**Background**

Small workshops, teaching labs and builders of bench automation pick up parts a few centimetres long: turned pins, vials, moulded clips. They buy grippers from our catalogue and screw on their own fingers. The range lacks a pneumatic parallel two-jaw gripper of size 25, light enough for a small robot wrist.

**Goals**

- Both jaws move together about a fixed centre, 3 mm each, and can hold a part from outside or inside.
- Rated closing force is 47 N at each jaw's finger screw, at 6 bar.
- Payload is 0.45 kg, with the grip point up to 25 mm above the body.
- It runs three full cycles a second.
- Two sensors tell the machine whether the jaws are open, holding a part, or shut on nothing.
- Jaws leave the factory with no more than 0.05 mm of play across their travel.

**Constraints**

- Volume is 3,000 a year. Factory cost aim is 45 euros, without sensors, fittings or fingers.
- Without fingers and fittings it stays within 40 mm along the jaw travel, 20 mm across and 38 mm high, and within 50 g.
- Filtered air at 2 to 8 bar; dry indoor use at 5 to 60 °C, with light dust.
- Mounting plates carry two M3 screws and two 2 mm dowels, on opposite diagonals of a 14.4 × 13.4 mm rectangle.
- Air comes through M3 fittings up to 8 mm across, or through the mounting plate.
- Fingers fit a tongue 4 mm thick and 10 mm wide, with one M3 screw along the travel.
- Sensors are smooth 4 mm inductive barrels, up to 20 mm long.
- We have general machining, sheet metal work, welding, plastics moulding and assembly. Regular suppliers cover castings, forgings, powder metal, rubber, heat treatment, grinding, coatings and standard parts.

---

**What the gripper has to carry**

1. **Two load cases.** In normal use the jaws share the piston's force. If one finger meets a fixed object while the other is free, that jaw takes all of it. At 8 bar this second case sizes the levers and the rod.

2. **Grip against payload.** A 0.45 kg part weighs 4.4 N. Two jaws at 47 N, with friction of 0.1 at the part, hold 2 × 47 × 0.1 = 9.4 N. That leaves about as much again for acceleration.

**Turning one air stroke into two jaw strokes**

3. **One upright piston and two elbow levers.** Two pistons lying along the travel could drive the jaws directly, but need two sets of seals and a rack and pinion to keep the jaws centred. A wedge is simpler. At the same travel ratio, with friction of 0.1 on its flank, it passes on about 81% of the force: 70 N becomes 57 N before guide and seals take their share. Levers slide only at small tips and a pivot, and the shared rod centres the jaws.

4. **Bore 15 mm, stroke 4.6 mm.** The input arm is 4.9 mm and the output arm 3.38 mm, square to each other, so each jaw moves 4.6 × 3.38 / 4.9 = 3.17 mm. A 4 mm stroke on a 4.5 mm arm would move it 3 mm, about 2.9 mm once slack is taken off, and leave the weak end of the stroke 3 N short of 47 N. Closing works on the rod side: (176.7 − 15.5) mm² × 0.6 MPa = 96.7 N, or 96.7 / 2 × 4.9 / 3.38 = 70 N per jaw before friction. A 14 mm bore gives 60 N, too little once the guide has taken its part. The 15 mm bore leaves 1.5 mm of wall at the front and back of an 18 mm base, and 0.8 mm beside the mounting threads.

5. **Levers of hardened 42CrMo4.** A blocked jaw at 8 bar puts 141 N on the inner tip and 205 N on the upper one. The upper neck is 1.42 × 3.5 mm and lies 0.8 mm from the load, so bending is 205 × 0.8 / 1.17 = 140 MPa. The notch effect raises that, so the peak is to be tested. Milling 6,000 such profiles a year strains the cost aim, so they are metal injection moulded, and only the bore is ground.

6. **A notched rod of hardened 420 stainless.** The notches leave a 1.3 mm web. Closing on one lever at 8 bar pulls 129 N at 1.92 mm off centre, about 230 MPa in bending and tension together. The inner tips are cut off 0.47 mm past their centres; full round tips would run into the web. The pivots stand 6.25 mm from the rod's centre; 0.4 mm nearer, even the cut tips would touch it.

**Guiding the jaws without play**

7. **Vee grooves on bought dowel pins.** T-slots would need accurate hard faces inside the aluminium body. Two hardened 2 × 30 mm pins bring ground tracks at the price of a standard part. Each sits in a seat that wraps 203° of it. The jaws are 16MnCr5, case-hardened, with 60° grooves ground afterwards.

8. **Pins longer than the head.** At 8 bar a jaw opens with 103 N before friction. A grip point 25 mm above the body lies about 28 mm above the lever tip. With 11.4 mm of guide in the open position, that gives 103 × 28 / 11.4 = 253 N at each end of the guide, shared by two pins. A blocked jaw doubles that, and its slide is thin over the lever's slot, so this case is to be tested. Pins ending at the head's faces would leave only 8.9 mm, so they run 2.5 mm into the end caps.

9. **Pivot screws that also set the play.** Matching jaws to heads by selection would be slow. The grooves start with 0.035 mm of play at each pin. The pivot screws run through the front wall into threads in the back wall and draw the walls together, with the 3 mm floor under the lever slot as the spring.

**Air in a short body**

10. **A blind bore closed by a flange.** The base is one piece with a 2.2 mm floor. A turned flange seals the top and guides the rod, and the head holds it down. Closing air at 8 bar lifts it with 190.6 mm² × 0.8 MPa = 152 N, or 76 N on each M2 body screw.

11. **Ports set by their fittings.** Both M3 ports are on the right end, 9.6 mm apart on a diagonal, so two 8 mm fittings clear each other by 1.6 mm. The lower clears the mounting plate by 0.1 mm, and the upper clears the end cap by 0.1 mm. The opening passage slopes down 16° to enter under the piston seal's track. The closing passage enters a relief above the bore. Two feeds in the underside, plugged with M2 screws, serve a manifold plate.

12. **Three NBR O-rings**: 12 × 1.5 on the piston, 4.5 × 1.2 on the rod and 14 × 1 round the flange, squeezed about 13, 16 and 17%. Each enters over a 20° cone.

**Reading three states from one jaw**

13. Two sensors stand side by side in the left cap, under the jaw's tail. The tail has two steps, and each crosses its sensor 0.8 mm from one end of the stroke. With the jaws open, steel lies over the axes of both sensors; gripping, over one; shut on nothing, over neither. The cap clamps the barrels with 0.1 mm of nip, so no clamp parts are needed. Their cables leave downwards, past flutes in the base, so the mounting plate must leave room there; the gripper has no wiring of its own.

**Making it at 3,000 a year**

- Base and guide head: 6061-T6, milled and hard anodised. Aluminium keeps the mass down, and a casting would need nearly every face machined anyway. Two 2.5 mm holes in the head's front locate a side bracket.
- Piston and flange: 6061-T6, turned; the flange is hard anodised.
- Rod and pivot screws: turned soft, hardened, ground.
- Jaws: milled, case-hardened below the finger thread, ground.
- End caps: PA6-GF30, one moulding for both ends. Centre cover: PA6, moulded.
- Bought: pins, dowels, O-rings, screws and plugs.

**Assembly and service**

1. Fit plugs and dowels to the base.
2. Fit the seals to piston and flange. Push the rod through the flange stud first, so its notches never meet the seal, and screw on the piston with locker.
3. Push this cartridge into the greased bore. Add the head and its two screws from below.
4. Slide the levers in from the ends, over the tips of the body screws, then fit the pivot screws, slack.
5. Lower the jaws and the cover, and push the guide pins through the cover's hooks.
6. Set the play at 0.15 N m at most, lock the screws, and fit the caps at 0.04 N m.

For a new piston or flange seal, the two body screws come out and the head lifts off with the whole mechanism. A new rod seal needs the reverse order throughout, and the play is then set again.

**Check against the brief**

- Travel: 3.17 mm by geometry. Slack at tips and pivots takes about 0.13 mm, so under load it is 3.17 − 0.13 = 3.04 mm. To be measured, since the slack is estimated; tighter tips would need grinding.
- Common centre: both jaws follow one rod, but the same slack lets each stray by about 0.13 mm. To be tested.
- Closing force: estimated at 47 to 54 N along the stroke when greased. The middle meets 47 N. At the weak end a 4.5 mm input arm would give 44 N; the 4.9 mm arm lifts that to 44 × 4.9 / 4.5 = 47.9 N, less about 1% for its wider swing and a slightly shorter guide. That is too close to call: to be tested.
- Payload at 25 mm: at 6 bar an estimated 34 N per jaw holds 6.8 N against 4.4 N. To be tested; it leaves little for fast moves. Missed below about 4 bar. The catalogue tells buyers that fingers for the full payload have to hold the part by its shape, however the wrist turns, not by friction alone.
- Outside and inside grip: met, air drives both ways.
- Three cycles a second: 35 cm³/s through the 1 mm passage is 45 m/s at a piston speed of 200 mm/s, a 0.02 s stroke. To be tested.
- Sensing: to be tested for parts that stop a jaw between 0.8 and 2.37 mm of its stroke, since some steel still overlaps the sensors when the jaws are shut; missed nearer either end. The catalogue gives this range and tells buyers to cut their fingers so that the part stops the jaws inside it.
- Play: set to 0.01 to 0.02 mm; the walls' spring is to be tested.
- Size: met, 36.4 × 18 × 34.8 mm with jaws open, against 40 × 20 × 38 mm.
- Mass: estimated at 45 g, to be weighed.
- Plate, fingers and sensor barrels: met in size. The M3 threads and 2 mm dowel holes lie on opposite diagonals of 14.4 × 13.4 mm, the jaw's tongue is 4 × 10 mm with an M3 thread along the travel, and a 4 mm barrel 20 mm long ends 23 − 20 = 3 mm above the plate. Whether the cap's nip still holds the barrels after creep at 60 °C is to be tested.
- Fittings: an 8 mm body clears plate and end cap by only 0.1 mm. To be tested.
- Air through the plate: both feeds are there; their seal against the plate is to be tested.
- Pressure, temperature and dust: to be tested. The guide is unsealed and must not run dry.
- Cost: not costed, so the aim of 45 euros stays open until all pieces and the assembly are priced, before release. Moulded levers, bought pins and the shared cap serve it.

The grip is lost when the air fails; a spring would have made the body taller. The catalogue therefore calls for a piloted non-return valve in each air line, close to the gripper, with a hand vent to free the jaws; how long it holds is to be tested.

design.py (build123d, millimetres) builds the pieces and their assembly, and ends with product, the parts list, where each made piece names the folder of its shop programs.

FILE: design.py
"""Self-centring pneumatic parallel gripper, size 25: one double-acting piston opens and shuts two jaws through two elbow levers."""

from math import acos, asin, atan2, cos, degrees, hypot, radians, sin, sqrt, tan

from build123d import *


EDGE_R = 0.5  # rounding of the body's edges
BREAK = 0.2  # broken edges and hole mouths
LEAD = 0.3  # lead-in of bores and shafts
SEAL_LEAD = 20  # degrees, where a seal has to pass

# Threads: major diameter and pitch
M1_6, M2, M2_5, M3 = (1.6, 0.35), (2, 0.4), (2.5, 0.45), (3, 0.5)

# Base
BASE_L, BASE_W, BASE_H = 25.8, 18, 13.8
BASE_CORNER_R = 1.2

# Cylinder
BORE_D = 15
FLOOR_T = 2.2
PISTON_STROKE = 4.6
PISTON_H = 4.4
SEAT_D = 16.2  # the flange's seat
SEAT_Z = FLOOR_T + PISTON_H + PISTON_STROKE
BORE_LEAD_H, SEAT_LEAD_H = 1, 0.7  # each cone opens wider than the seal that it eases in
MOUTH_H = 0.5  # a relief between the bore's cone and the seat, where the closing air enters
MOUTH_D = BORE_D + 2 * BORE_LEAD_H * tan(radians(SEAL_LEAD))

# Air: two M3 x 0.5 ports (ISO 261) on the right end, for push-in fittings up to 8 across
PORT_Y = 3.5
PORT_OPEN, PORT_CLOSE = (PORT_Y, 4.1), (-PORT_Y, 10.7)  # y and z
PORT_THREAD, PORT_DEPTH = 3.5, 4.3
PASSAGE_D, PASSAGE_DEPTH = 1.2, 6.8  # the closing passage enters above the bore, clear of the piston seal's way in
SLOPED_D, SLOPED_DEPTH = 1, 7.2  # the opening passage falls, and enters under the seal's track
SLOPE, SLOPED_RISE = 16, 0.55  # degrees; its line starts this far above the port's middle
SLOPED_AT = (BASE_L / 2, PORT_OPEN[0], PORT_OPEN[1] + SLOPED_RISE)
SLOPED_WAY = (-cos(radians(SLOPE)), 0, -sin(radians(SLOPE)))
FEED_OPEN, FEED_CLOSE = (-5.3, 1.3), (8.7, -3.7)  # manifold feeds in the underside, tapped M2 for their plugs, each with a flat land for a 2 x 1 O-ring
FEED_THREAD, FEED_DEPTH = 2.8, 3.5
RISER_H = 9.9  # a passage from the closing feed up into the closing port, behind its thread
PLUG_L, PLUG_SUNK = 2, 0.1

# Mounting face: two M3 threads and two 2 H8 dowel holes on opposite diagonals; a dowel stands beside the closing feed, and leaves its O-ring room
MOUNT_X, MOUNT_Y = 7.2, 6.7
MOUNT_THREAD, MOUNT_DEPTH = 5, 5.8
MOUNT_THREADS = [(MOUNT_X, MOUNT_Y), (-MOUNT_X, -MOUNT_Y)]
MOUNT_DOWELS = [(MOUNT_X, -MOUNT_Y), (-MOUNT_X, MOUNT_Y)]

# Joint between base and head
JOIN_X, DOWEL_Y = 10.2, 6.5
BODY_SCREWS = [(JOIN_X, 0), (-JOIN_X, 0)]  # in the floor of the lever slot, so that the walls stay free to be set
DOWELS = [(JOIN_X, DOWEL_Y), (-JOIN_X, -DOWEL_Y)]
BODY_SCREW_L, M2_CLEAR = 16, 2.2  # the tips stand in the lever slot, under the levers' way in
BODY_CBORE_D, BODY_CBORE_H = 4.1, 2.2
BODY_THREAD, BODY_DEPTH = 3.7, 4.4  # in the head
DOWEL_D, DOWEL_L, DOWEL_SUNK = 2, 6, 3.5  # a push fit, m6 in H7, shut in between two blind holes
DOWEL_SLIP_D, DOWEL_SLIP_H = 2.03, 2.7  # in the head
REAM_ROOM = 0.5  # a blind reamed hole is drilled so much deeper

# Guide head; heights from its underside
HEAD_L, HEAD_W, HEAD_H = 25, 17, 13
HEAD_BEVEL = 1
CHANNEL_W, CHANNEL_Z = 10.2, 9.4
LEVER_SLOT_W, LEVER_SLOT_Z = 3.7, 3  # the floor under it is the walls' spring
GUIDE_Y, GUIDE_Z = 5.3, 11.1  # each seat wraps more than half of its rod
GUIDE_D, GUIDE_L = 2, 30  # m6 dowel pin to DIN 6325; its ends reach into the caps and lengthen the guide
GUIDE_SEAT_D = 2.02  # as reamed; the hard anodising closes it to 1.995, so that the rod is about 0.01 tight in a hard seat
PIVOT_X, PIVOT_Z = 6.25, 7
PIVOT_D = 3
PIVOT_CBORE_D = 5
PIVOT_SEAT_Y = 5.1  # the plain seat in the back wall ends here and the thread begins
SIDE_HOLE_D, SIDE_HOLE_Z = 2.5, 1.9  # 2.5 H8, to locate a side bracket
SIDE_HOLE_XS = (-6.55, 3.45)
SIDE_HOLE_DEPTH = 4.2
ROD_CLEAR_D = 5
NECK_SEAT_D, NECK_SEAT_H = 8, 2.2  # takes the flange's neck
CLIP_POCKET_W, CLIP_POCKET_Y, CLIP_POCKET_R = 3.4, 7, 0.5  # round each guide rod, under the cover; its back wall keeps the hook on the rod

# Pivot screw: bears a lever, and draws the guide's walls together to set the play
PIVOT_HEAD_D, PIVOT_HEAD_H = 4.5, 1.8
PIVOT_SLOT_W, PIVOT_SLOT_H = 0.8, 0.8
PIVOT_SLOT_ANGLES = (37, 55)  # right, left
PIVOT_SHANK_D, PIVOT_SHANK_L, PIVOT_L = 2.98, 11.2, 15.2  # the shank bears on 2.4 of the back wall
PIVOT_RELIEF_D, RELIEF_W = 1.9, 1

# Lever
ARM_IN, JAW_STROKE = 4.9, 3.17  # the jaw's stroke by geometry; slack takes about 0.13 of it
ARM_OUT = ARM_IN * JAW_STROKE / PISTON_STROKE
LEVER_T, HUB_R, TIP_SLOT_W = 3.5, 2.4, 2
NOSE = 0.47  # the inner tip is cut off this far past its centre
WAIST_IN_R, WAIST_OUT_R = 0.6, 0.4  # clear the lips of notch and slot
WAIST_IN_AT = 36  # degrees past the inner tip's widest place, where its waist begins
TIP_D = TIP_SLOT_W - 0.06  # as moulded and tumbled, within 0.01
SWING = degrees(asin(PISTON_STROKE / 2 / ARM_IN))  # each way from the middle

# Jaw; lengths from its inner end, heights from its underside
JAW_L, JAW_W, SLIDE_H, JAW_H = 14.8, 10, 3, 11.4
JAW_X, JAW_Z = 3.4, 9.6  # in the head, when open
POST_X, POST_T = 3.3, 4
ROOT_R, ROOT_LAND, ROOT_STEP = 0.5, 0.9, 0.1  # the slide's top is ground up to this land
FINGER_Z = 7.5  # M3 x 0.5 for the finger
GROOVE_ANGLE = 60  # a vee, ground after hardening: each flank bears on the rod, at the same angle however the play is set
GROOVE_PLAY = 0.035  # sideways at each rod, until the pivot screws take it up
GROOVE_ROOT_D, GROOVE_ROOT_Y = 1.5, 4.7  # round root: holds grease, and lets the wheel run out
GROOVE_APEX_Y = GUIDE_Y - GUIDE_D / 2 / sin(radians(GROOVE_ANGLE / 2)) - GROOVE_PLAY
GROOVE_Z = GUIDE_Z - JAW_Z
JAW_SLOT_X = PIVOT_X + JAW_STROKE / 2 - JAW_X
JAW_SLOT_H = 2.1
ROD_RELIEF_D, ROD_RELIEF_L, ROD_RELIEF_H = 6, 1, 1.1  # clears the rod's head

# Sensors: two smooth 4 mm inductive sensors (IEC 60947-5-2), up to 20 long, stand side by side in the left cap, 0.4 under the jaw's tail.
# The tail has a step for each. Open: steel lies over both; gripping: over the shut sensor only; shut on nothing: over neither.
SENSOR_D, SENSOR_Y = 4, 2.2  # each bears on the head's flat end, beside the lever slot
SENSOR_X = (HEAD_L + SENSOR_D) / 2
FLUTE_D = SENSOR_D + 0.3  # the base stays clear of the sensors
SWITCH_AT = 0.8  # a step crosses its sensor's axis this far from the end of the stroke; the gap trims it
STEP_OPEN_X = SENSOR_X - JAW_X + SWITCH_AT
STEP_SHUT_X = SENSOR_X - JAW_X + JAW_STROKE - SWITCH_AT
STEP_W, STEP_H, STEP_R = 3.5, 1.3, 1  # each track, inside the groove's lip

# Piston and rod
PISTON_D = 14.9
BOSS_D, FLOOR_BOSS_H, ROD_BOSS_H = 7.5, 0.5, 0.7  # the end stops
PISTON_RING, PISTON_GROOVE = (12, 1.5), (12.4, 1.8)  # bore and cord; root and width
PISTON_GROOVE_Z = (FLOOR_BOSS_H + PISTON_H - ROD_BOSS_H) / 2
PISTON_MOUTH = 0.1  # leaves the rod's shoulder its face
ROD_D, ROD_CROWN, ROD_WEB = 4.44, 1.5, 1.3
NOTCH_R, NOTCH_LIP = 0.5, 0.15  # round roots and broken lips
ROD_LEAD_H = 0.7  # cone at the shoulder: the rod enters its seal stud first
STUD_L, STUD_RELIEF_D = 4.2, 2.3
NOTCH_Z = BASE_H + PIVOT_Z + PISTON_STROKE / 2 - SEAT_Z  # above the rod's shoulder
ROD_L = NOTCH_Z + TIP_SLOT_W / 2 + ROD_CROWN

# Rod flange; its fits leave room for the hard anodising
FLANGE_FLOAT = 0.05  # under the head, so that the head seats on the base
FLANGE_D, FLANGE_H = SEAT_D - 0.1, BASE_H - SEAT_Z - FLANGE_FLOAT
NECK_D, NECK_H, FLANGE_BORE_D = NECK_SEAT_D - 0.1, 2.1, 4.5
FLANGE_RING, FLANGE_GROOVE = (14, 1), (14.55, 1.3)
ROD_RING, ROD_GROOVE = (4.5, 1.2), (6.45, 1.5)
ROD_GROOVE_Z = 1.35

# End cap; heights from the head's underside
CAP_T, CAP_W, CAP_R = 5.3, 16.9, 4.6
CAP_Z0, CAP_Z1 = 1, 12.8
CAP_EDGE_R, CAP_FLARE = 0.4, 2
CAP_NOTCH_W = 10.4
DRAFT = 1
CAP_SCREW_Y, CAP_SCREW_Z = 7, 5
CAP_POCKET_D, CAP_FLOOR = 4.2, 1.2
CAP_SCREW_L, CAP_THREAD, CAP_DEPTH, M1_6_CLEAR = 4, 3, 3.6, 1.8  # the holes end short of the pivot screws' heads
PILOT_Z, PILOT_D, PILOT_L = 8.5, 1.4, 1.2
PILOT_HOLE_D, PILOT_HOLE_L = 1.5, 1.5
SADDLE_D, SENSOR_NIP = 4.1, 0.1  # the wall behind the two saddles is the clamp's spring
RIDGE_X = 3.3  # the ridge between the saddles ends here
GUIDE_POCKET_D, GUIDE_FLOAT = 2.1, 0.4  # round each end of a guide rod; either pocket takes the pin's whole length tolerance
CAP_INSIDE_R = 0.3

# Centre cover
COVER_L, COVER_W, COVER_T = 6.6, 14.1, 0.7
COVER_R, COVER_EDGE_R = 1.8, 0.3
LEG_W, LEG_T, LEG_H, LEG_EDGE_R = CLIP_POCKET_W - 0.2, 0.6, 3.55, 0.4
HOOK_R = GUIDE_D / 2 + 0.03
HOOK_Y = CHANNEL_W / 2 + 0.05  # the hook reaches under the rod, past its middle, and stays clear of the jaws
LEG_Y = GUIDE_Y + HOOK_R

# Bought screws: head diameter, head height and size of the drive
PAN_HEAD, SOCKET_HEAD, PLUG_KEY = (3.2, 1.3, 1.7), (3.8, 2, 1.5), 0.9

UP = (Align.CENTER, Align.CENTER, Align.MIN)


def face_plane(origin, outward):
    """A plane on an outer face, for the holes that are drilled into it."""
    return Plane(origin=origin, z_dir=outward)


def drilled(d, depth, point=140, mouth=0.0, thread=None):
    """The room of a blind hole below z = 0: drill point, broken mouth and, with thread = (major diameter, depth), its tapped part."""
    top = thread[0] / 2 if thread else d / 2
    side = [(top + mouth, 0), (top, -mouth)] if mouth else [(top, 0)]
    if thread:
        side += [(top, -thread[1]), (d / 2, -thread[1])]
    with BuildPart(mode=Mode.PRIVATE) as hole:
        with BuildSketch(Plane.XZ):
            Polygon((0, 0), *side, (d / 2, -depth), (0, -depth - d / 2 / tan(radians(point / 2))), align=None)
        revolve(axis=Axis.Z)
    return hole.part


def tapped(thread, length, depth):
    """A blind tapped hole below z = 0."""
    return drilled(thread[0] - thread[1], depth, thread=(thread[0], length))


def make_base():
    port, mount, feed = tapped(M3, PORT_THREAD, PORT_DEPTH), tapped(M3, MOUNT_THREAD, MOUNT_DEPTH), tapped(M2, FEED_THREAD, FEED_DEPTH)
    dowel_hole = drilled(DOWEL_D, DOWEL_SUNK + REAM_ROOM, mouth=LEAD)
    with BuildPart() as base:
        with BuildSketch():
            RectangleRounded(BASE_L, BASE_W, BASE_CORNER_R)
        extrude(amount=BASE_H)
        fillet(base.edges().filter_by(Plane.XY), EDGE_R)
        # Blind bore and the flange's seat
        with BuildSketch(Plane.XZ):
            bore, mouth, seat, slope = BORE_D / 2, MOUTH_D / 2, SEAT_D / 2, tan(radians(SEAL_LEAD))
            Polygon((0, FLOOR_T), (bore, FLOOR_T), (bore, SEAT_Z - MOUTH_H - BORE_LEAD_H), (mouth, SEAT_Z - MOUTH_H), (mouth, SEAT_Z), (seat, SEAT_Z),
                    (seat, BASE_H - SEAT_LEAD_H), (seat + SEAT_LEAD_H * slope, BASE_H), (0, BASE_H), align=None)
        revolve(axis=Axis.Z, mode=Mode.SUBTRACT)
        # Side ports: the lower opens the jaws, the upper shuts them
        with Locations(*[face_plane((BASE_L / 2, *p), (1, 0, 0)) for p in (PORT_OPEN, PORT_CLOSE)]):
            add(port, mode=Mode.SUBTRACT)
        with Locations(face_plane((BASE_L / 2, *PORT_CLOSE), (1, 0, 0))):
            Hole(PASSAGE_D / 2, PASSAGE_DEPTH)
        with Locations(face_plane(SLOPED_AT, -Vector(SLOPED_WAY))):
            Hole(SLOPED_D / 2, SLOPED_DEPTH)
        # Manifold feeds
        with Locations(face_plane((*FEED_OPEN, 0), (0, 0, -1))):
            Hole(M2[0] / 2, FLOOR_T)
        with Locations(face_plane((*FEED_CLOSE, 0), (0, 0, -1))):
            add(feed, mode=Mode.SUBTRACT)
            add(drilled(PASSAGE_D, RISER_H), mode=Mode.SUBTRACT)
        # Mounting face
        with Locations(*[face_plane((*p, 0), (0, 0, -1)) for p in MOUNT_THREADS]):
            add(mount, mode=Mode.SUBTRACT)
        with Locations(*[face_plane((*p, 0), (0, 0, -1)) for p in MOUNT_DOWELS]):
            add(dowel_hole, mode=Mode.SUBTRACT)
        # Screws and dowels to the head
        with Locations(*[face_plane((*p, 0), (0, 0, -1)) for p in BODY_SCREWS]):
            CounterBoreHole(M2_CLEAR / 2, BODY_CBORE_D / 2, BODY_CBORE_H)
        with Locations(*[(*p, BASE_H) for p in DOWELS]):
            add(dowel_hole, mode=Mode.SUBTRACT)
        # Flutes that let the sensors pass
        with Locations(*[(-SENSOR_X, s * SENSOR_Y, 0) for s in (1, -1)]):
            Cylinder(FLUTE_D / 2, BASE_H, align=UP, mode=Mode.SUBTRACT)
    return base.part


HEAD_OUTLINE = [(-HEAD_W / 2, 0), (HEAD_W / 2, 0), (HEAD_W / 2, HEAD_H - HEAD_BEVEL), (HEAD_W / 2 - HEAD_BEVEL, HEAD_H),
                (HEAD_BEVEL - HEAD_W / 2, HEAD_H), (-HEAD_W / 2, HEAD_H - HEAD_BEVEL)]


def make_guide_head():
    cap_hole, pilot_hole = tapped(M1_6, CAP_THREAD, CAP_DEPTH), drilled(PILOT_HOLE_D, PILOT_HOLE_L, mouth=LEAD)
    body_hole, dowel_hole = tapped(M2, BODY_THREAD, BODY_DEPTH), drilled(DOWEL_SLIP_D, DOWEL_SLIP_H + REAM_ROOM, mouth=LEAD)
    side_hole = drilled(SIDE_HOLE_D, SIDE_HOLE_DEPTH)
    with BuildPart() as head:
        with BuildSketch(Plane.YZ):
            Polygon(*HEAD_OUTLINE, align=None)
        extrude(amount=HEAD_L / 2, both=True)
        fillet(head.edges().filter_by(Plane.YZ), EDGE_R)
        # Jaw channel, lever slot and the seats of the guide rods
        with BuildSketch(Plane.YZ):
            with Locations((0, CHANNEL_Z)):
                Rectangle(CHANNEL_W, HEAD_H, align=(Align.CENTER, Align.MIN))
            with Locations((0, LEVER_SLOT_Z)):
                Rectangle(LEVER_SLOT_W, HEAD_H, align=(Align.CENTER, Align.MIN))
            with Locations((GUIDE_Y, GUIDE_Z), (-GUIDE_Y, GUIDE_Z)):
                Circle(GUIDE_SEAT_D / 2)
            with Locations((0, HEAD_H)):
                Trapezoid(CHANNEL_W + 2 * LEAD, LEAD, 45, rotation=180, align=(Align.CENTER, Align.MIN))
        extrude(amount=HEAD_L, both=True, mode=Mode.SUBTRACT)
        # Underside: way for the rod, seat for the flange's neck, screws and dowels
        with BuildSketch(Plane.XZ):
            Polygon((0, 0), (NECK_SEAT_D / 2 + LEAD, 0), (NECK_SEAT_D / 2, LEAD), (NECK_SEAT_D / 2, NECK_SEAT_H), (ROD_CLEAR_D / 2, NECK_SEAT_H),
                    (ROD_CLEAR_D / 2, HEAD_H), (0, HEAD_H), align=None)
        revolve(axis=Axis.Z, mode=Mode.SUBTRACT)
        with Locations(*[face_plane((*p, 0), (0, 0, -1)) for p in BODY_SCREWS]):
            add(body_hole, mode=Mode.SUBTRACT)
        with Locations(*[face_plane((*p, 0), (0, 0, -1)) for p in DOWELS]):
            add(dowel_hole, mode=Mode.SUBTRACT)
        # Front: pivots, threaded in the back wall, and the side holes
        with Locations(*[face_plane((x, -HEAD_W / 2, PIVOT_Z), (0, -1, 0)) for x in (PIVOT_X, -PIVOT_X)]):
            CounterBoreHole(PIVOT_D / 2, PIVOT_CBORE_D / 2, PIVOT_HEAD_H, HEAD_W / 2 + PIVOT_SEAT_Y)
            Hole(M2_5[0] / 2, HEAD_W)
            with Locations((0, 0, -PIVOT_HEAD_H)):
                CounterSinkHole(PIVOT_D / 2, PIVOT_D / 2 + LEAD, PIVOT_D, 90)
        with Locations(*[face_plane((x, -HEAD_W / 2, SIDE_HOLE_Z), (0, -1, 0)) for x in SIDE_HOLE_XS]):
            add(side_hole, mode=Mode.SUBTRACT)
        # Ends: screws and pilots of the caps, lead-ins for the guide rods
        ends = [(s, y) for s in (1, -1) for y in (CAP_SCREW_Y, -CAP_SCREW_Y)]
        with Locations(*[face_plane((s * HEAD_L / 2, y, CAP_SCREW_Z), (s, 0, 0)) for s, y in ends]):
            add(cap_hole, mode=Mode.SUBTRACT)
        with Locations(*[face_plane((s * HEAD_L / 2, y, PILOT_Z), (s, 0, 0)) for s, y in ends]):
            add(pilot_hole, mode=Mode.SUBTRACT)
        with Locations(*[face_plane((s * HEAD_L / 2, y, GUIDE_Z), (s, 0, 0)) for s in (1, -1) for y in (GUIDE_Y, -GUIDE_Y)]):
            CounterSinkHole(GUIDE_SEAT_D / 2, GUIDE_SEAT_D / 2 + LEAD, GUIDE_D, 90)
        # Top: pockets for the cover's legs
        with BuildSketch(Plane.XY.offset(CHANNEL_Z)):
            RectangleRounded(CLIP_POCKET_W, 2 * CLIP_POCKET_Y, CLIP_POCKET_R)
        extrude(amount=HEAD_H, mode=Mode.SUBTRACT)
    return head.part


def make_jaw():
    inner, outer, land = POST_X, POST_X + POST_T, SLIDE_H + ROOT_STEP
    with BuildPart() as jaw:
        with BuildSketch(Plane.XZ) as side:
            Polygon((0, 0), (JAW_L, 0), (JAW_L, SLIDE_H), (outer + ROOT_LAND, SLIDE_H), (outer + ROOT_LAND, land), (outer, land), (outer, JAW_H),
                    (inner, JAW_H), (inner, land), (inner - ROOT_LAND, land), (inner - ROOT_LAND, SLIDE_H), (0, SLIDE_H), align=None)
            fillet(side.vertices().group_by(Axis.Y)[-2].filter_by_position(Axis.X, inner - ROOT_STEP, outer + ROOT_STEP), ROOT_R)
            chamfer(side.vertices().group_by(Axis.Y)[-1], BREAK)
        extrude(amount=JAW_W / 2, both=True)
        chamfer(jaw.faces().sort_by(Axis.X)[-1].edges(), BREAK)
        # Vee grooves that run on the guide rods
        with BuildSketch(Plane.YZ):
            flank = [(y, (y - GROOVE_APEX_Y) * tan(radians(GROOVE_ANGLE / 2))) for y in (GROOVE_ROOT_Y - GROOVE_ROOT_D / 4, GUIDE_Y)]
            with Locations((0, GROOVE_Z)), PolarLocations(0, 2):
                Polygon(*[(y, -z) for y, z in flank], *flank[::-1], align=None)
                with Locations((GROOVE_ROOT_Y, 0)):
                    Circle(GROOVE_ROOT_D / 2)
        extrude(amount=JAW_L, mode=Mode.SUBTRACT)
        # Steps under the tail, for the sensors
        for x, y in ((STEP_SHUT_X, -STEP_W), (STEP_OPEN_X, 0)):
            with BuildSketch(Plane.YZ.offset(x)):
                with Locations((y, 0)):
                    RectangleRounded(STEP_W - y, 2 * STEP_H, STEP_R, align=(Align.MIN, Align.CENTER))
            extrude(amount=JAW_L, mode=Mode.SUBTRACT)
        # Cross slot for the lever's tip
        with BuildSketch(Plane.XZ):
            with Locations((JAW_SLOT_X, 0)):
                SlotOverall(2 * JAW_SLOT_H, TIP_SLOT_W, rotation=90)
        extrude(amount=JAW_W, both=True, mode=Mode.SUBTRACT)
        chamfer(jaw.edges().filter_by(Axis.Y).group_by(Axis.Z)[0].filter_by_position(Axis.X, JAW_SLOT_X - TIP_SLOT_W, JAW_SLOT_X + TIP_SLOT_W), BREAK)
        # Room for the rod's head
        with Locations((ROD_RELIEF_L - ROD_RELIEF_D / 2, 0, 0)):
            Cylinder(ROD_RELIEF_D / 2, ROD_RELIEF_H, align=UP, mode=Mode.SUBTRACT)
        # Finger thread
        with Locations(face_plane((outer, 0, FINGER_Z), (1, 0, 0))):
            Hole(M3[0] / 2, POST_T)
    return jaw.part


def waist_centres():
    """Centres of the waists of the inner and the upright arm: along the arm, and beside it. Each touches its tip; the upright arm's touches the hub too."""
    inner, outer = TIP_D / 2 + WAIST_IN_R, HUB_R + WAIST_OUT_R
    along = (outer**2 - (TIP_D / 2 + WAIST_OUT_R) ** 2 + ARM_OUT**2) / (2 * ARM_OUT)
    return (ARM_IN - inner * sin(radians(WAIST_IN_AT)), inner * cos(radians(WAIST_IN_AT))), (along, sqrt(outer**2 - along**2))


def make_lever():
    """The hub lies on the origin, the inner arm along -x, the upright arm along +y."""
    inner, outer = waist_centres()
    # The inner arm widens from its waist to the hub, on a line that touches both
    lean = atan2(inner[1], inner[0]) + acos((HUB_R + WAIST_IN_R) / hypot(*inner))
    flank = [(HUB_R * cos(lean), HUB_R * sin(lean)), (inner[0] - WAIST_IN_R * cos(lean), inner[1] - WAIST_IN_R * sin(lean)), inner]
    with BuildPart() as lever:
        with BuildSketch():
            Circle(HUB_R)
            for arm, side, radius, angle in ((ARM_IN, flank, WAIST_IN_R, 180), (ARM_OUT, [outer], WAIST_OUT_R, 90)):
                along, beside = side[-1]
                with Locations(Rot(0, 0, angle)):
                    Polygon((0, 0), *[(x, -y) for x, y in side], (arm, 0), *side[::-1], align=None)
                    with Locations((along, beside), (along, -beside)):
                        Circle(radius, mode=Mode.SUBTRACT)
                    with Locations((arm, 0)):
                        Circle(TIP_D / 2)
            with Locations((-ARM_IN - NOSE, 0)):
                Rectangle(TIP_D, TIP_D, align=(Align.MAX, Align.CENTER), mode=Mode.SUBTRACT)
        extrude(amount=LEVER_T / 2, both=True)
        with Locations((0, 0, LEVER_T / 2), face_plane((0, 0, -LEVER_T / 2), (0, 0, -1)).location):
            CounterSinkHole(PIVOT_D / 2, PIVOT_D / 2 + LEAD, LEVER_T, 90)
    return lever.part


def make_pivot_screw():
    """The head bears on z = 0, and the shank points down."""
    head, shank, relief, thread = PIVOT_HEAD_D / 2, PIVOT_SHANK_D / 2, PIVOT_RELIEF_D / 2, M2_5[0] / 2
    with BuildPart() as screw:
        with BuildSketch(Plane.XZ):
            Polygon((0, PIVOT_HEAD_H), (head - BREAK, PIVOT_HEAD_H), (head, PIVOT_HEAD_H - BREAK), (head, 0), (shank, 0), (shank, LEAD - PIVOT_SHANK_L),
                    (shank - LEAD, -PIVOT_SHANK_L), (relief, -PIVOT_SHANK_L), (relief, -PIVOT_SHANK_L - RELIEF_W), (thread, -PIVOT_SHANK_L - RELIEF_W),
                    (thread, LEAD - PIVOT_L), (thread - LEAD, -PIVOT_L), (0, -PIVOT_L), align=None)
        revolve(axis=Axis.Z)
        with Locations((0, 0, PIVOT_HEAD_H - PIVOT_SLOT_H)):
            Box(2 * PIVOT_HEAD_D, PIVOT_SLOT_W, PIVOT_SLOT_H, align=UP, mode=Mode.SUBTRACT)
    return screw.part


def make_piston():
    rim, boss, low, top = PISTON_D / 2, BOSS_D / 2, FLOOR_BOSS_H, PISTON_H - ROD_BOSS_H
    with BuildPart() as piston:
        with BuildSketch(Plane.XZ):
            Polygon((0, 0), (boss, 0), (boss, low), (rim - BREAK, low), (rim, low + BREAK), (rim, top - BREAK), (rim - BREAK, top), (boss, top),
                    (boss, PISTON_H), (0, PISTON_H), align=None)
            with Locations((PISTON_GROOVE[0] / 2, PISTON_GROOVE_Z)):
                Rectangle(rim, PISTON_GROOVE[1], align=(Align.MIN, Align.CENTER), mode=Mode.SUBTRACT)
        revolve(axis=Axis.Z)
        with Locations((0, 0, PISTON_H)):
            CounterSinkHole(M3[0] / 2, M3[0] / 2 + PISTON_MOUTH, counter_sink_angle=90)
    return piston.part


def make_piston_rod():
    """The shoulder lies on z = 0."""
    rod, stud, relief = ROD_D / 2, M3[0] / 2, STUD_RELIEF_D / 2
    with BuildPart() as part:
        with BuildSketch(Plane.XZ):
            Polygon((0, -STUD_L), (stud - LEAD, -STUD_L), (stud, LEAD - STUD_L), (stud, -RELIEF_W), (relief, -RELIEF_W), (relief, 0),
                    (rod - ROD_LEAD_H * tan(radians(SEAL_LEAD)), 0), (rod, ROD_LEAD_H), (rod, ROD_L - 2 * LEAD), (rod - LEAD, ROD_L), (0, ROD_L), align=None)
        revolve(axis=Axis.Z)
        # A notch for each lever
        with BuildSketch(Plane.XZ):
            with Locations((0, NOTCH_Z)), PolarLocations(0, 2):
                with Locations((ROD_WEB / 2, 0)):
                    RectangleRounded(ROD_D, TIP_SLOT_W, NOTCH_R, align=(Align.MIN, Align.CENTER))
                lip, half = rod - NOTCH_LIP, TIP_SLOT_W / 2
                Polygon((lip, -half), (lip + LEAD, -half - LEAD), (lip + LEAD, half + LEAD), (lip, half), align=None)
        extrude(amount=ROD_D, both=True, mode=Mode.SUBTRACT)
    return part.part


def make_rod_flange():
    rim, neck, bore, top = FLANGE_D / 2, NECK_D / 2, FLANGE_BORE_D / 2, FLANGE_H + NECK_H
    with BuildPart() as flange:
        with BuildSketch(Plane.XZ):
            Polygon((bore, 0), (rim, 0), (rim, FLANGE_H), (neck, FLANGE_H), (neck, top - LEAD), (neck - LEAD, top), (bore + LEAD, top), (bore, top - LEAD), align=None)
            with Locations((FLANGE_GROOVE[0] / 2, FLANGE_H / 2)):
                Rectangle(rim, FLANGE_GROOVE[1], align=(Align.MIN, Align.CENTER), mode=Mode.SUBTRACT)
            with Locations((0, ROD_GROOVE_Z)):
                Rectangle(*ROD_GROOVE, mode=Mode.SUBTRACT)
        revolve(axis=Axis.Z)
    return flange.part


def cap_skin():
    """The end cap as it shows from outside; its inner face lies on x = 0."""
    lean = CAP_T * tan(radians(DRAFT))
    with BuildPart() as pocket:
        Cone(CAP_POCKET_D / 2, CAP_POCKET_D / 2 + lean, CAP_T, align=UP)
        fillet(pocket.edges().group_by(Axis.Z)[0], CAP_INSIDE_R)
    with BuildPart() as skin:
        with BuildSketch() as plan:
            side = CAP_W / 2 - CAP_T * tan(radians(CAP_FLARE))
            Polygon((0, -CAP_W / 2), (CAP_T, -side), (CAP_T, side), (0, CAP_W / 2), align=None)
            fillet(plan.vertices().group_by(Axis.X)[-1], CAP_R)
        extrude(amount=HEAD_H)
        with BuildSketch(Plane.XZ):
            Polygon((0, CAP_Z0), (2 * CAP_T, CAP_Z0 + 2 * lean), (2 * CAP_T, CAP_Z1 - 2 * lean), (0, CAP_Z1), align=None)
        extrude(amount=CAP_W, both=True, mode=Mode.INTERSECT)
        fillet([e for e in skin.edges() if e.center().X > 0 and e.bounding_box().size.Z < 1], CAP_EDGE_R)
        # Notch for the jaw's tail
        with BuildSketch(Plane.YZ):
            with Locations((0, CHANNEL_Z)):
                RectangleRounded(CAP_NOTCH_W, HEAD_H, CAP_INSIDE_R, align=(Align.CENTER, Align.MIN))
        extrude(amount=2 * CAP_T, taper=-DRAFT, mode=Mode.SUBTRACT)
        # Open pockets and holes for the screws
        with Locations(*[face_plane((CAP_FLOOR, y, CAP_SCREW_Z), (1, 0, 0)) for y in (CAP_SCREW_Y, -CAP_SCREW_Y)]):
            add(pocket.part, mode=Mode.SUBTRACT)
            Hole(M1_6_CLEAR / 2, CAP_FLOOR)
    return skin.part


def make_end_cap():
    skin = cap_skin()
    with BuildPart() as rod_end:
        Cylinder(GUIDE_POCKET_D / 2, (GUIDE_L - HEAD_L) / 2 + GUIDE_FLOAT, align=UP)
        fillet(rod_end.edges().group_by(Axis.Z)[-1], CAP_INSIDE_R)
    with BuildPart() as cap:
        add(skin)
        # Saddles that clamp two sensors against the head, under the jaw's tail
        with BuildSketch() as saddles:
            with Locations((0, SENSOR_Y), (0, -SENSOR_Y)):
                SlotOverall(2 * (SENSOR_D - SENSOR_NIP), SADDLE_D)
            Rectangle(2 * RIDGE_X, 2 * SENSOR_Y)
            fillet(saddles.vertices().filter_by_position(Axis.X, RIDGE_X - 0.01, RIDGE_X + 0.01), CAP_INSIDE_R)
        extrude(amount=HEAD_H, mode=Mode.SUBTRACT)
        # Pockets for the ends of the guide rods
        with Locations(*[face_plane((0, y, GUIDE_Z), (1, 0, 0)) for y in (GUIDE_Y, -GUIDE_Y)]):
            add(rod_end.part, mode=Mode.SUBTRACT)
        # Pilot pins
        with Locations(*[face_plane((0, y, PILOT_Z), (-1, 0, 0)) for y in (CAP_SCREW_Y, -CAP_SCREW_Y)]):
            Cylinder(PILOT_D / 2, PILOT_L, align=UP)
        chamfer(cap.edges().group_by(Axis.X)[0], LEAD)
        fillet([e for e in cap.edges().filter_by(GeomType.CIRCLE).filter_by_position(Axis.X, -0.01, 0.01) if abs(e.radius - PILOT_D / 2) < 0.01], CAP_INSIDE_R)
    return cap.part


def make_centre_cover():
    """The plate's underside lies on z = 0."""
    with BuildPart() as leg:
        with BuildSketch(Plane.YZ):
            with Locations((HOOK_Y, 0)):
                Rectangle(LEG_Y + LEG_T - HOOK_Y, LEG_H, align=(Align.MIN, Align.MAX))
            with Locations((GUIDE_Y, GUIDE_Z - HEAD_H)):
                Circle(HOOK_R, mode=Mode.SUBTRACT)
        extrude(amount=LEG_W / 2, both=True)
        fillet(leg.edges().filter_by(Axis.Z).group_by(Axis.Y)[-1], LEG_EDGE_R)
    with BuildPart() as cover:
        with BuildSketch():
            RectangleRounded(COVER_L, COVER_W, COVER_R)
        extrude(amount=COVER_T)
        fillet(cover.edges().group_by(Axis.Z)[-1], COVER_EDGE_R)
        # Hooks that the guide rods are pushed through
        with PolarLocations(0, 2):
            add(leg.part)
    return cover.part


def make_pin(d, length):
    with BuildPart() as pin:
        Cylinder(d / 2, length, align=UP)
        chamfer(pin.edges().filter_by(GeomType.CIRCLE), d / 10)
    return pin.part


def make_o_ring(inner, outer, cord):
    # The cord is squeezed between two diameters, and is drawn round
    with BuildPart() as ring:
        Torus((inner + outer) / 4, cord / 2)
    return ring.part


def make_cap_screw():
    d, height, cross = PAN_HEAD
    with BuildPart() as screw:
        Cylinder(d / 2, height, align=UP)
        fillet(screw.edges().group_by(Axis.Z)[-1], 0.55 * height)
        fillet(screw.edges().group_by(Axis.Z)[0], BREAK)
        with Locations((0, 0, -CAP_SCREW_L)):
            Cylinder(M1_6[0] / 2, CAP_SCREW_L, align=UP)
        chamfer(screw.edges().group_by(Axis.Z)[0], BREAK)
        with BuildSketch(Plane.XZ):
            Polygon((-cross / 2, height), (-cross / 6, height / 4), (cross / 6, height / 4), (cross / 2, height), align=None)
        wing = extrude(amount=cross / 8, both=True, mode=Mode.PRIVATE)
        with PolarLocations(0, 2, angular_range=180):
            add(wing, mode=Mode.SUBTRACT)
    return screw.part


def make_body_screw():
    d, height, key = SOCKET_HEAD
    with BuildPart() as screw:
        Cylinder(d / 2, height, align=UP)
        with Locations((0, 0, -BODY_SCREW_L)):
            Cylinder(M2[0] / 2, BODY_SCREW_L, align=UP)
        chamfer(screw.edges().group_by(Axis.Z)[0] + screw.edges().group_by(Axis.Z)[-1], BREAK)
        with BuildSketch(Plane.XY.offset(height)):
            RegularPolygon(key / 2, 6, major_radius=False)
        extrude(amount=-0.55 * height, mode=Mode.SUBTRACT)
    return screw.part


def make_feed_plug():
    with BuildPart() as plug:
        with Locations((0, 0, -PLUG_L)):
            Cylinder(M2[0] / 2, PLUG_L, align=UP)
        chamfer(plug.edges().group_by(Axis.Z)[0], BREAK)
        with BuildSketch():
            RegularPolygon(PLUG_KEY / 2, 6, major_radius=False)
        extrude(amount=-0.4 * PLUG_L, mode=Mode.SUBTRACT)
    return plug.part


if __name__ == "__main__":
    jaw, lever, pivot_screw, end_cap = make_jaw(), make_lever(), make_pivot_screw(), make_end_cap()
    dowel, guide_rod = make_pin(DOWEL_D, DOWEL_L), make_pin(GUIDE_D, GUIDE_L)
    cap_screw, body_screw, feed_plug = make_cap_screw(), make_body_screw(), make_feed_plug()
    on_head, upside_down = Pos(0, 0, BASE_H), Rot(180, 0, 0)
    sides = [on_head, on_head * Rot(0, 0, 180)]  # right, left
    pivots = [on_head * Pos(x, PIVOT_HEAD_H - HEAD_W / 2, PIVOT_Z) * Rot(90, 0, 0) * Rot(0, 0, angle) for x, angle in zip((PIVOT_X, -PIVOT_X), PIVOT_SLOT_ANGLES)]
    assembly = Compound(children=[
        make_base(),  # Base-1
        on_head * make_guide_head(),  # Guide head-1
        Pos(0, 0, SEAT_Z - PISTON_H) * make_piston(),  # Piston-1
        Pos(0, 0, SEAT_Z) * make_piston_rod(),  # Piston rod-1
        Pos(0, 0, SEAT_Z) * make_rod_flange(),  # Rod flange-1
        Pos(0, 0, SEAT_Z - PISTON_H + PISTON_GROOVE_Z) * make_o_ring(PISTON_GROOVE[0], BORE_D, PISTON_RING[1]),  # Piston seal-1
        Pos(0, 0, SEAT_Z + FLANGE_H / 2) * make_o_ring(FLANGE_GROOVE[0], SEAT_D, FLANGE_RING[1]),  # Flange seal-1
        Pos(0, 0, SEAT_Z + ROD_GROOVE_Z) * make_o_ring(ROD_D, ROD_GROOVE[0], ROD_RING[1]),  # Rod seal-1
        *[side * Pos(PIVOT_X, 0, PIVOT_Z) * Rot(0, SWING, 0) * Rot(90, 0, 0) * lever for side in sides],  # Lever
        *[place * pivot_screw for place in pivots],  # Pivot screw
        *[side * Pos(JAW_X, 0, JAW_Z) * jaw for side in sides],  # Jaw
        *[side * Pos(-GUIDE_L / 2, GUIDE_Y, GUIDE_Z) * Rot(0, 90, 0) * guide_rod for side in sides],  # Guide rod
        on_head * Pos(0, 0, HEAD_H) * make_centre_cover(),  # Centre cover-1
        *[side * Pos(HEAD_L / 2, 0, 0) * end_cap for side in sides],  # End cap
        *[side * Pos(HEAD_L / 2 + CAP_FLOOR, y, CAP_SCREW_Z) * Rot(0, 90, 0) * cap_screw for side in sides for y in (CAP_SCREW_Y, -CAP_SCREW_Y)],  # Cap screw
        *[Pos(*p, BODY_CBORE_H) * upside_down * body_screw for p in BODY_SCREWS],  # Body screw
        *[Pos(*p, BASE_H - DOWEL_SUNK) * dowel for p in DOWELS],  # Dowel
        *[Pos(*p, PLUG_SUNK) * upside_down * feed_plug for p in (FEED_OPEN, FEED_CLOSE)],  # Feed plug
    ])

    def outside(thread, z0, z1):
        return [{"male": True, "d": thread[0], "pitch": thread[1], "from": [0, 0, z0], "to": [0, 0, z1]}]

    pivot_z, reach_in, reach_out = BASE_H + PIVOT_Z, ARM_IN * cos(radians(SWING)), ARM_OUT * cos(radians(SWING))
    post_x, post_z = JAW_X + POST_X, BASE_H + JAW_Z + FINGER_Z
    hands = (("right", 1, 1), ("left", -1, 2))
    product = {
        "name": "Pneumatic parallel gripper, size 25",
        "yearly": 3000,
        "pieces": {
            "Base": {"folder": "base", "material": "aluminium 6061-T6", "finish": "black anodised"},
            "Guide head": {"folder": "guide_head", "material": "aluminium 6061-T6", "finish": "black anodised"},
            "Piston": {"folder": "piston", "material": "aluminium 6061-T6", "finish": "aluminium"},
            "Piston rod": {"folder": "piston_rod", "material": "stainless steel 420", "finish": "ground steel", "threads": outside(M3, -RELIEF_W, -STUD_L)},
            "Rod flange": {"folder": "rod_flange", "material": "aluminium 6061-T6", "finish": "grey anodised"},
            "Lever": {"folder": "lever", "material": "alloy steel 42CrMo4", "finish": "steel"},
            "Pivot screw": {"folder": "pivot_screw", "material": "stainless steel 420", "finish": "stainless steel", "threads": outside(M2_5, -PIVOT_SHANK_L - RELIEF_W, -PIVOT_L)},
            "Jaw": {"folder": "jaw", "material": "case-hardening steel 16MnCr5", "finish": "ground steel"},
            "End cap": {"folder": "end_cap", "material": "PA6-GF30", "finish": "#c4202a plastic"},
            "Centre cover": {"folder": "centre_cover", "material": "PA6", "finish": "#c4202a plastic"},
            "Guide rod": {"bought": "hardened dowel pin 2 m6 x 30, steel, DIN 6325", "material": "hardened steel 100Cr6, 60 HRC", "finish": "ground steel", "grams": 0.74},
            "Piston seal": {"bought": "ORING {}x{}".format(*PISTON_RING), "material": "rubber NBR"},
            "Flange seal": {"bought": "ORING {}x{}".format(*FLANGE_RING), "material": "rubber NBR"},
            "Rod seal": {"bought": "ORING {}x{}".format(*ROD_RING), "material": "rubber NBR"},
            "Cap screw": {"bought": "ISO7045 M1.6x4", "finish": "stainless steel"},
            "Body screw": {"bought": "ISO4762 M2x16"},
            "Dowel": {"bought": "hardened dowel pin 2 m6 x 6, steel, ISO 8734", "material": "hardened steel, 60 HRC", "finish": "ground steel", "grams": 0.15},
            "Feed plug": {"bought": "ISO4026 M2x2"},
        },
        "bodies": {
            "frame": ["Base-1", "Guide head-1"],
            "piston": ["Piston-1", "Piston rod-1", "Piston seal-1"],
            **{f"{hand} lever": [f"Lever-{n}"] for hand, _, n in hands},
            **{f"{hand} jaw": [f"Jaw-{n}"] for hand, _, n in hands},
        },
        "joins": [
            # These are threads with a locker that a tool undoes; it seals the rod and the plugs, and keeps the play as it is set
            ["Piston rod-1", "Piston-1", "glue"],
            *[[f"Feed plug-{n}", "Base-1", "glue"] for n in (1, 2)],
            *[[f"{screw}-{n}", "Guide head-1", "glue"] for screw in ("Pivot screw", "Body screw") for n in (1, 2)],
            *[[f"Cap screw-{n}", "Guide head-1", "glue"] for n in (1, 2, 3, 4)],
        ],
        "joints": [
            {"name": "piston", "type": "slide", "on": "frame", "moves": "piston", "at": [0, 0, SEAT_Z], "axis": [0, 0, 1], "range": [-PISTON_STROKE, 0]},
            *[{"name": f"{hand} lever", "type": "hinge", "on": "frame", "moves": f"{hand} lever", "at": [s * PIVOT_X, 0, pivot_z], "axis": [0, s, 0], "range": [-2 * SWING, 0]} for hand, s, _ in hands],
            *[{"name": f"{hand} jaw", "type": "slide", "on": "frame", "moves": f"{hand} jaw", "at": [s * post_x, 0, BASE_H + GUIDE_Z], "axis": [s, 0, 0], "range": [-JAW_STROKE, 0]} for hand, s, _ in hands],
        ],
        "loops": [
            *[{"between": ["piston", f"{hand} lever"], "type": "slot", "at": [s * (PIVOT_X - reach_in), 0, SEAT_Z + NOTCH_Z], "axis": [0, 1, 0], "along": [1, 0, 0]} for hand, s, _ in hands],
            *[{"between": [f"{hand} jaw", f"{hand} lever"], "type": "slot", "at": [s * (JAW_X + JAW_SLOT_X), 0, pivot_z + reach_out], "axis": [0, 1, 0], "along": [0, 0, 1]} for hand, s, _ in hands],
        ],
        "stops": [
            {"joint": "piston", "at": 0, "between": ["Piston-1", "Rod flange-1"]},
            {"joint": "piston", "at": -PISTON_STROKE, "between": ["Piston-1", "Base-1"]},
        ],
        # Nothing is electric: valve and sensors are the machine's. The stroke takes 0.02 s.
        "drives": [{"joint": "piston", "by": ["Base-1", "Piston-1"], "rated": 96, "peak": 129, "speed": 200}],
        "tools": [{"on": "Jaw-1", "at": [post_x, 0, post_z], "payload_kg": 0.45}],
        # Seals, bore, pivots, lever tips and guide grooves go together with H1 grease
        "order": [
            {"put": ["Base-1"]},
            {"put": ["Feed plug-1", "Feed plug-2"], "from": [0, 0, -1], "travel": 5},
            {"put": ["Dowel-1", "Dowel-2"], "from": [0, 0, 1], "travel": 8},
            {"group": "piston", "steps": [
                {"put": ["Piston-1"]},
                {"put": ["Piston seal-1"], "from": [0, 0, -1], "travel": 6},
            ]},
            {"group": "cartridge", "steps": [
                {"put": ["Rod flange-1"]},
                {"put": ["Flange seal-1"], "from": [0, 0, -1], "travel": 5},
                {"put": ["Rod seal-1"], "from": [0, 0, -1], "travel": 5},
                {"put": ["Piston rod-1"], "from": [0, 0, 1], "travel": 12},  # stud first, so that the notches never meet the seal
                {"put": ["@piston"], "from": [0, 0, -1], "travel": 8},  # a key in the notches holds the rod
            ]},
            {"put": ["@cartridge"], "from": [0, 0, 1], "travel": 12},
            {"put": ["Guide head-1"], "from": [0, 0, 1], "travel": 15},
            {"put": ["Body screw-1", "Body screw-2"], "from": [0, 0, -1], "travel": 20},
            *[{"put": [f"Lever-{n}"], "from": [s, 0, 0], "travel": 15} for _, s, n in hands],
            {"put": ["Pivot screw-1", "Pivot screw-2"], "from": [0, -1, 0], "travel": 20},  # left slack, without locker, until the rods are in
            {"put": ["Jaw-1", "Jaw-2"], "from": [0, 0, 1], "travel": 28},
            {"put": ["Centre cover-1"], "from": [0, 0, 1], "travel": 34},
            {"put": ["Guide rod-1", "Guide rod-2"], "from": [1, 0, 0], "travel": 36},
            # Now the pivot screws are turned in until the jaws have 0.01 to 0.02 of side play, at 0.15 N m at most, and locker is wicked in from behind
            *[{"put": [f"End cap-{n}"], "from": [s, 0, 0], "travel": 20} for _, s, n in hands],
            # Cap screws at 0.04 N m: the left cap then holds each sensor with about 40 N
            *[{"put": [f"Cap screw-{2 * n - 1}", f"Cap screw-{2 * n}"], "from": [s, 0, 0], "travel": 28} for _, s, n in hands],
        ],
        "show": [
            {"move": {"piston": -PISTON_STROKE}, "seconds": 1},
            {"move": {"piston": -PISTON_STROKE}, "seconds": 0.6},
            {"move": {"piston": 0}, "seconds": 1},
            {"move": {"piston": 0}, "seconds": 0.6},
            *[{"move": {"piston": to}, "seconds": 0.7} for to in (-PISTON_STROKE, 0) * 2],
        ],
        "stands": False,
        "mounted": ["Base-1"],
        "spec": {
            "grams": 45,
            "size": [2 * (JAW_X + JAW_L), BASE_W, BASE_H + JAW_Z + JAW_H],
            "mates": [["Base-1", "M3"], ["Jaw-1", "M3"], ["Jaw-2", "M3"]],
            # At 6 bar a greased jaw shuts with 47 to 54 N along its stroke, friction taken off
            "work": [{"drive": "piston", "by": "fluid", "out": f"{hand} jaw", "travel": JAW_STROKE, "newtons": 47, "rated": 96} for hand, _, _ in hands],
            "loads": [{"in": "Base-1", "bar": 8}, *[{"on": f"Jaw-{n}", "newtons": 103, "way": [-s, 0, 0], "at": [s * (post_x + POST_T), 0, post_z]} for _, s, n in hands]],
            # Each port fills and vents its own side of the piston; "out" is that chamber
            "flows": [{"of": "air", "bar": 8, "in": [BASE_L / 2 - 1, *port], "out": [BORE_D / 3, 0, end], "bore": 0.8}
                      for port, end in ((PORT_OPEN, FLOOR_T + FLOOR_BOSS_H / 2), (PORT_CLOSE, SEAT_Z - ROD_BOSS_H / 2))],
        },
    }
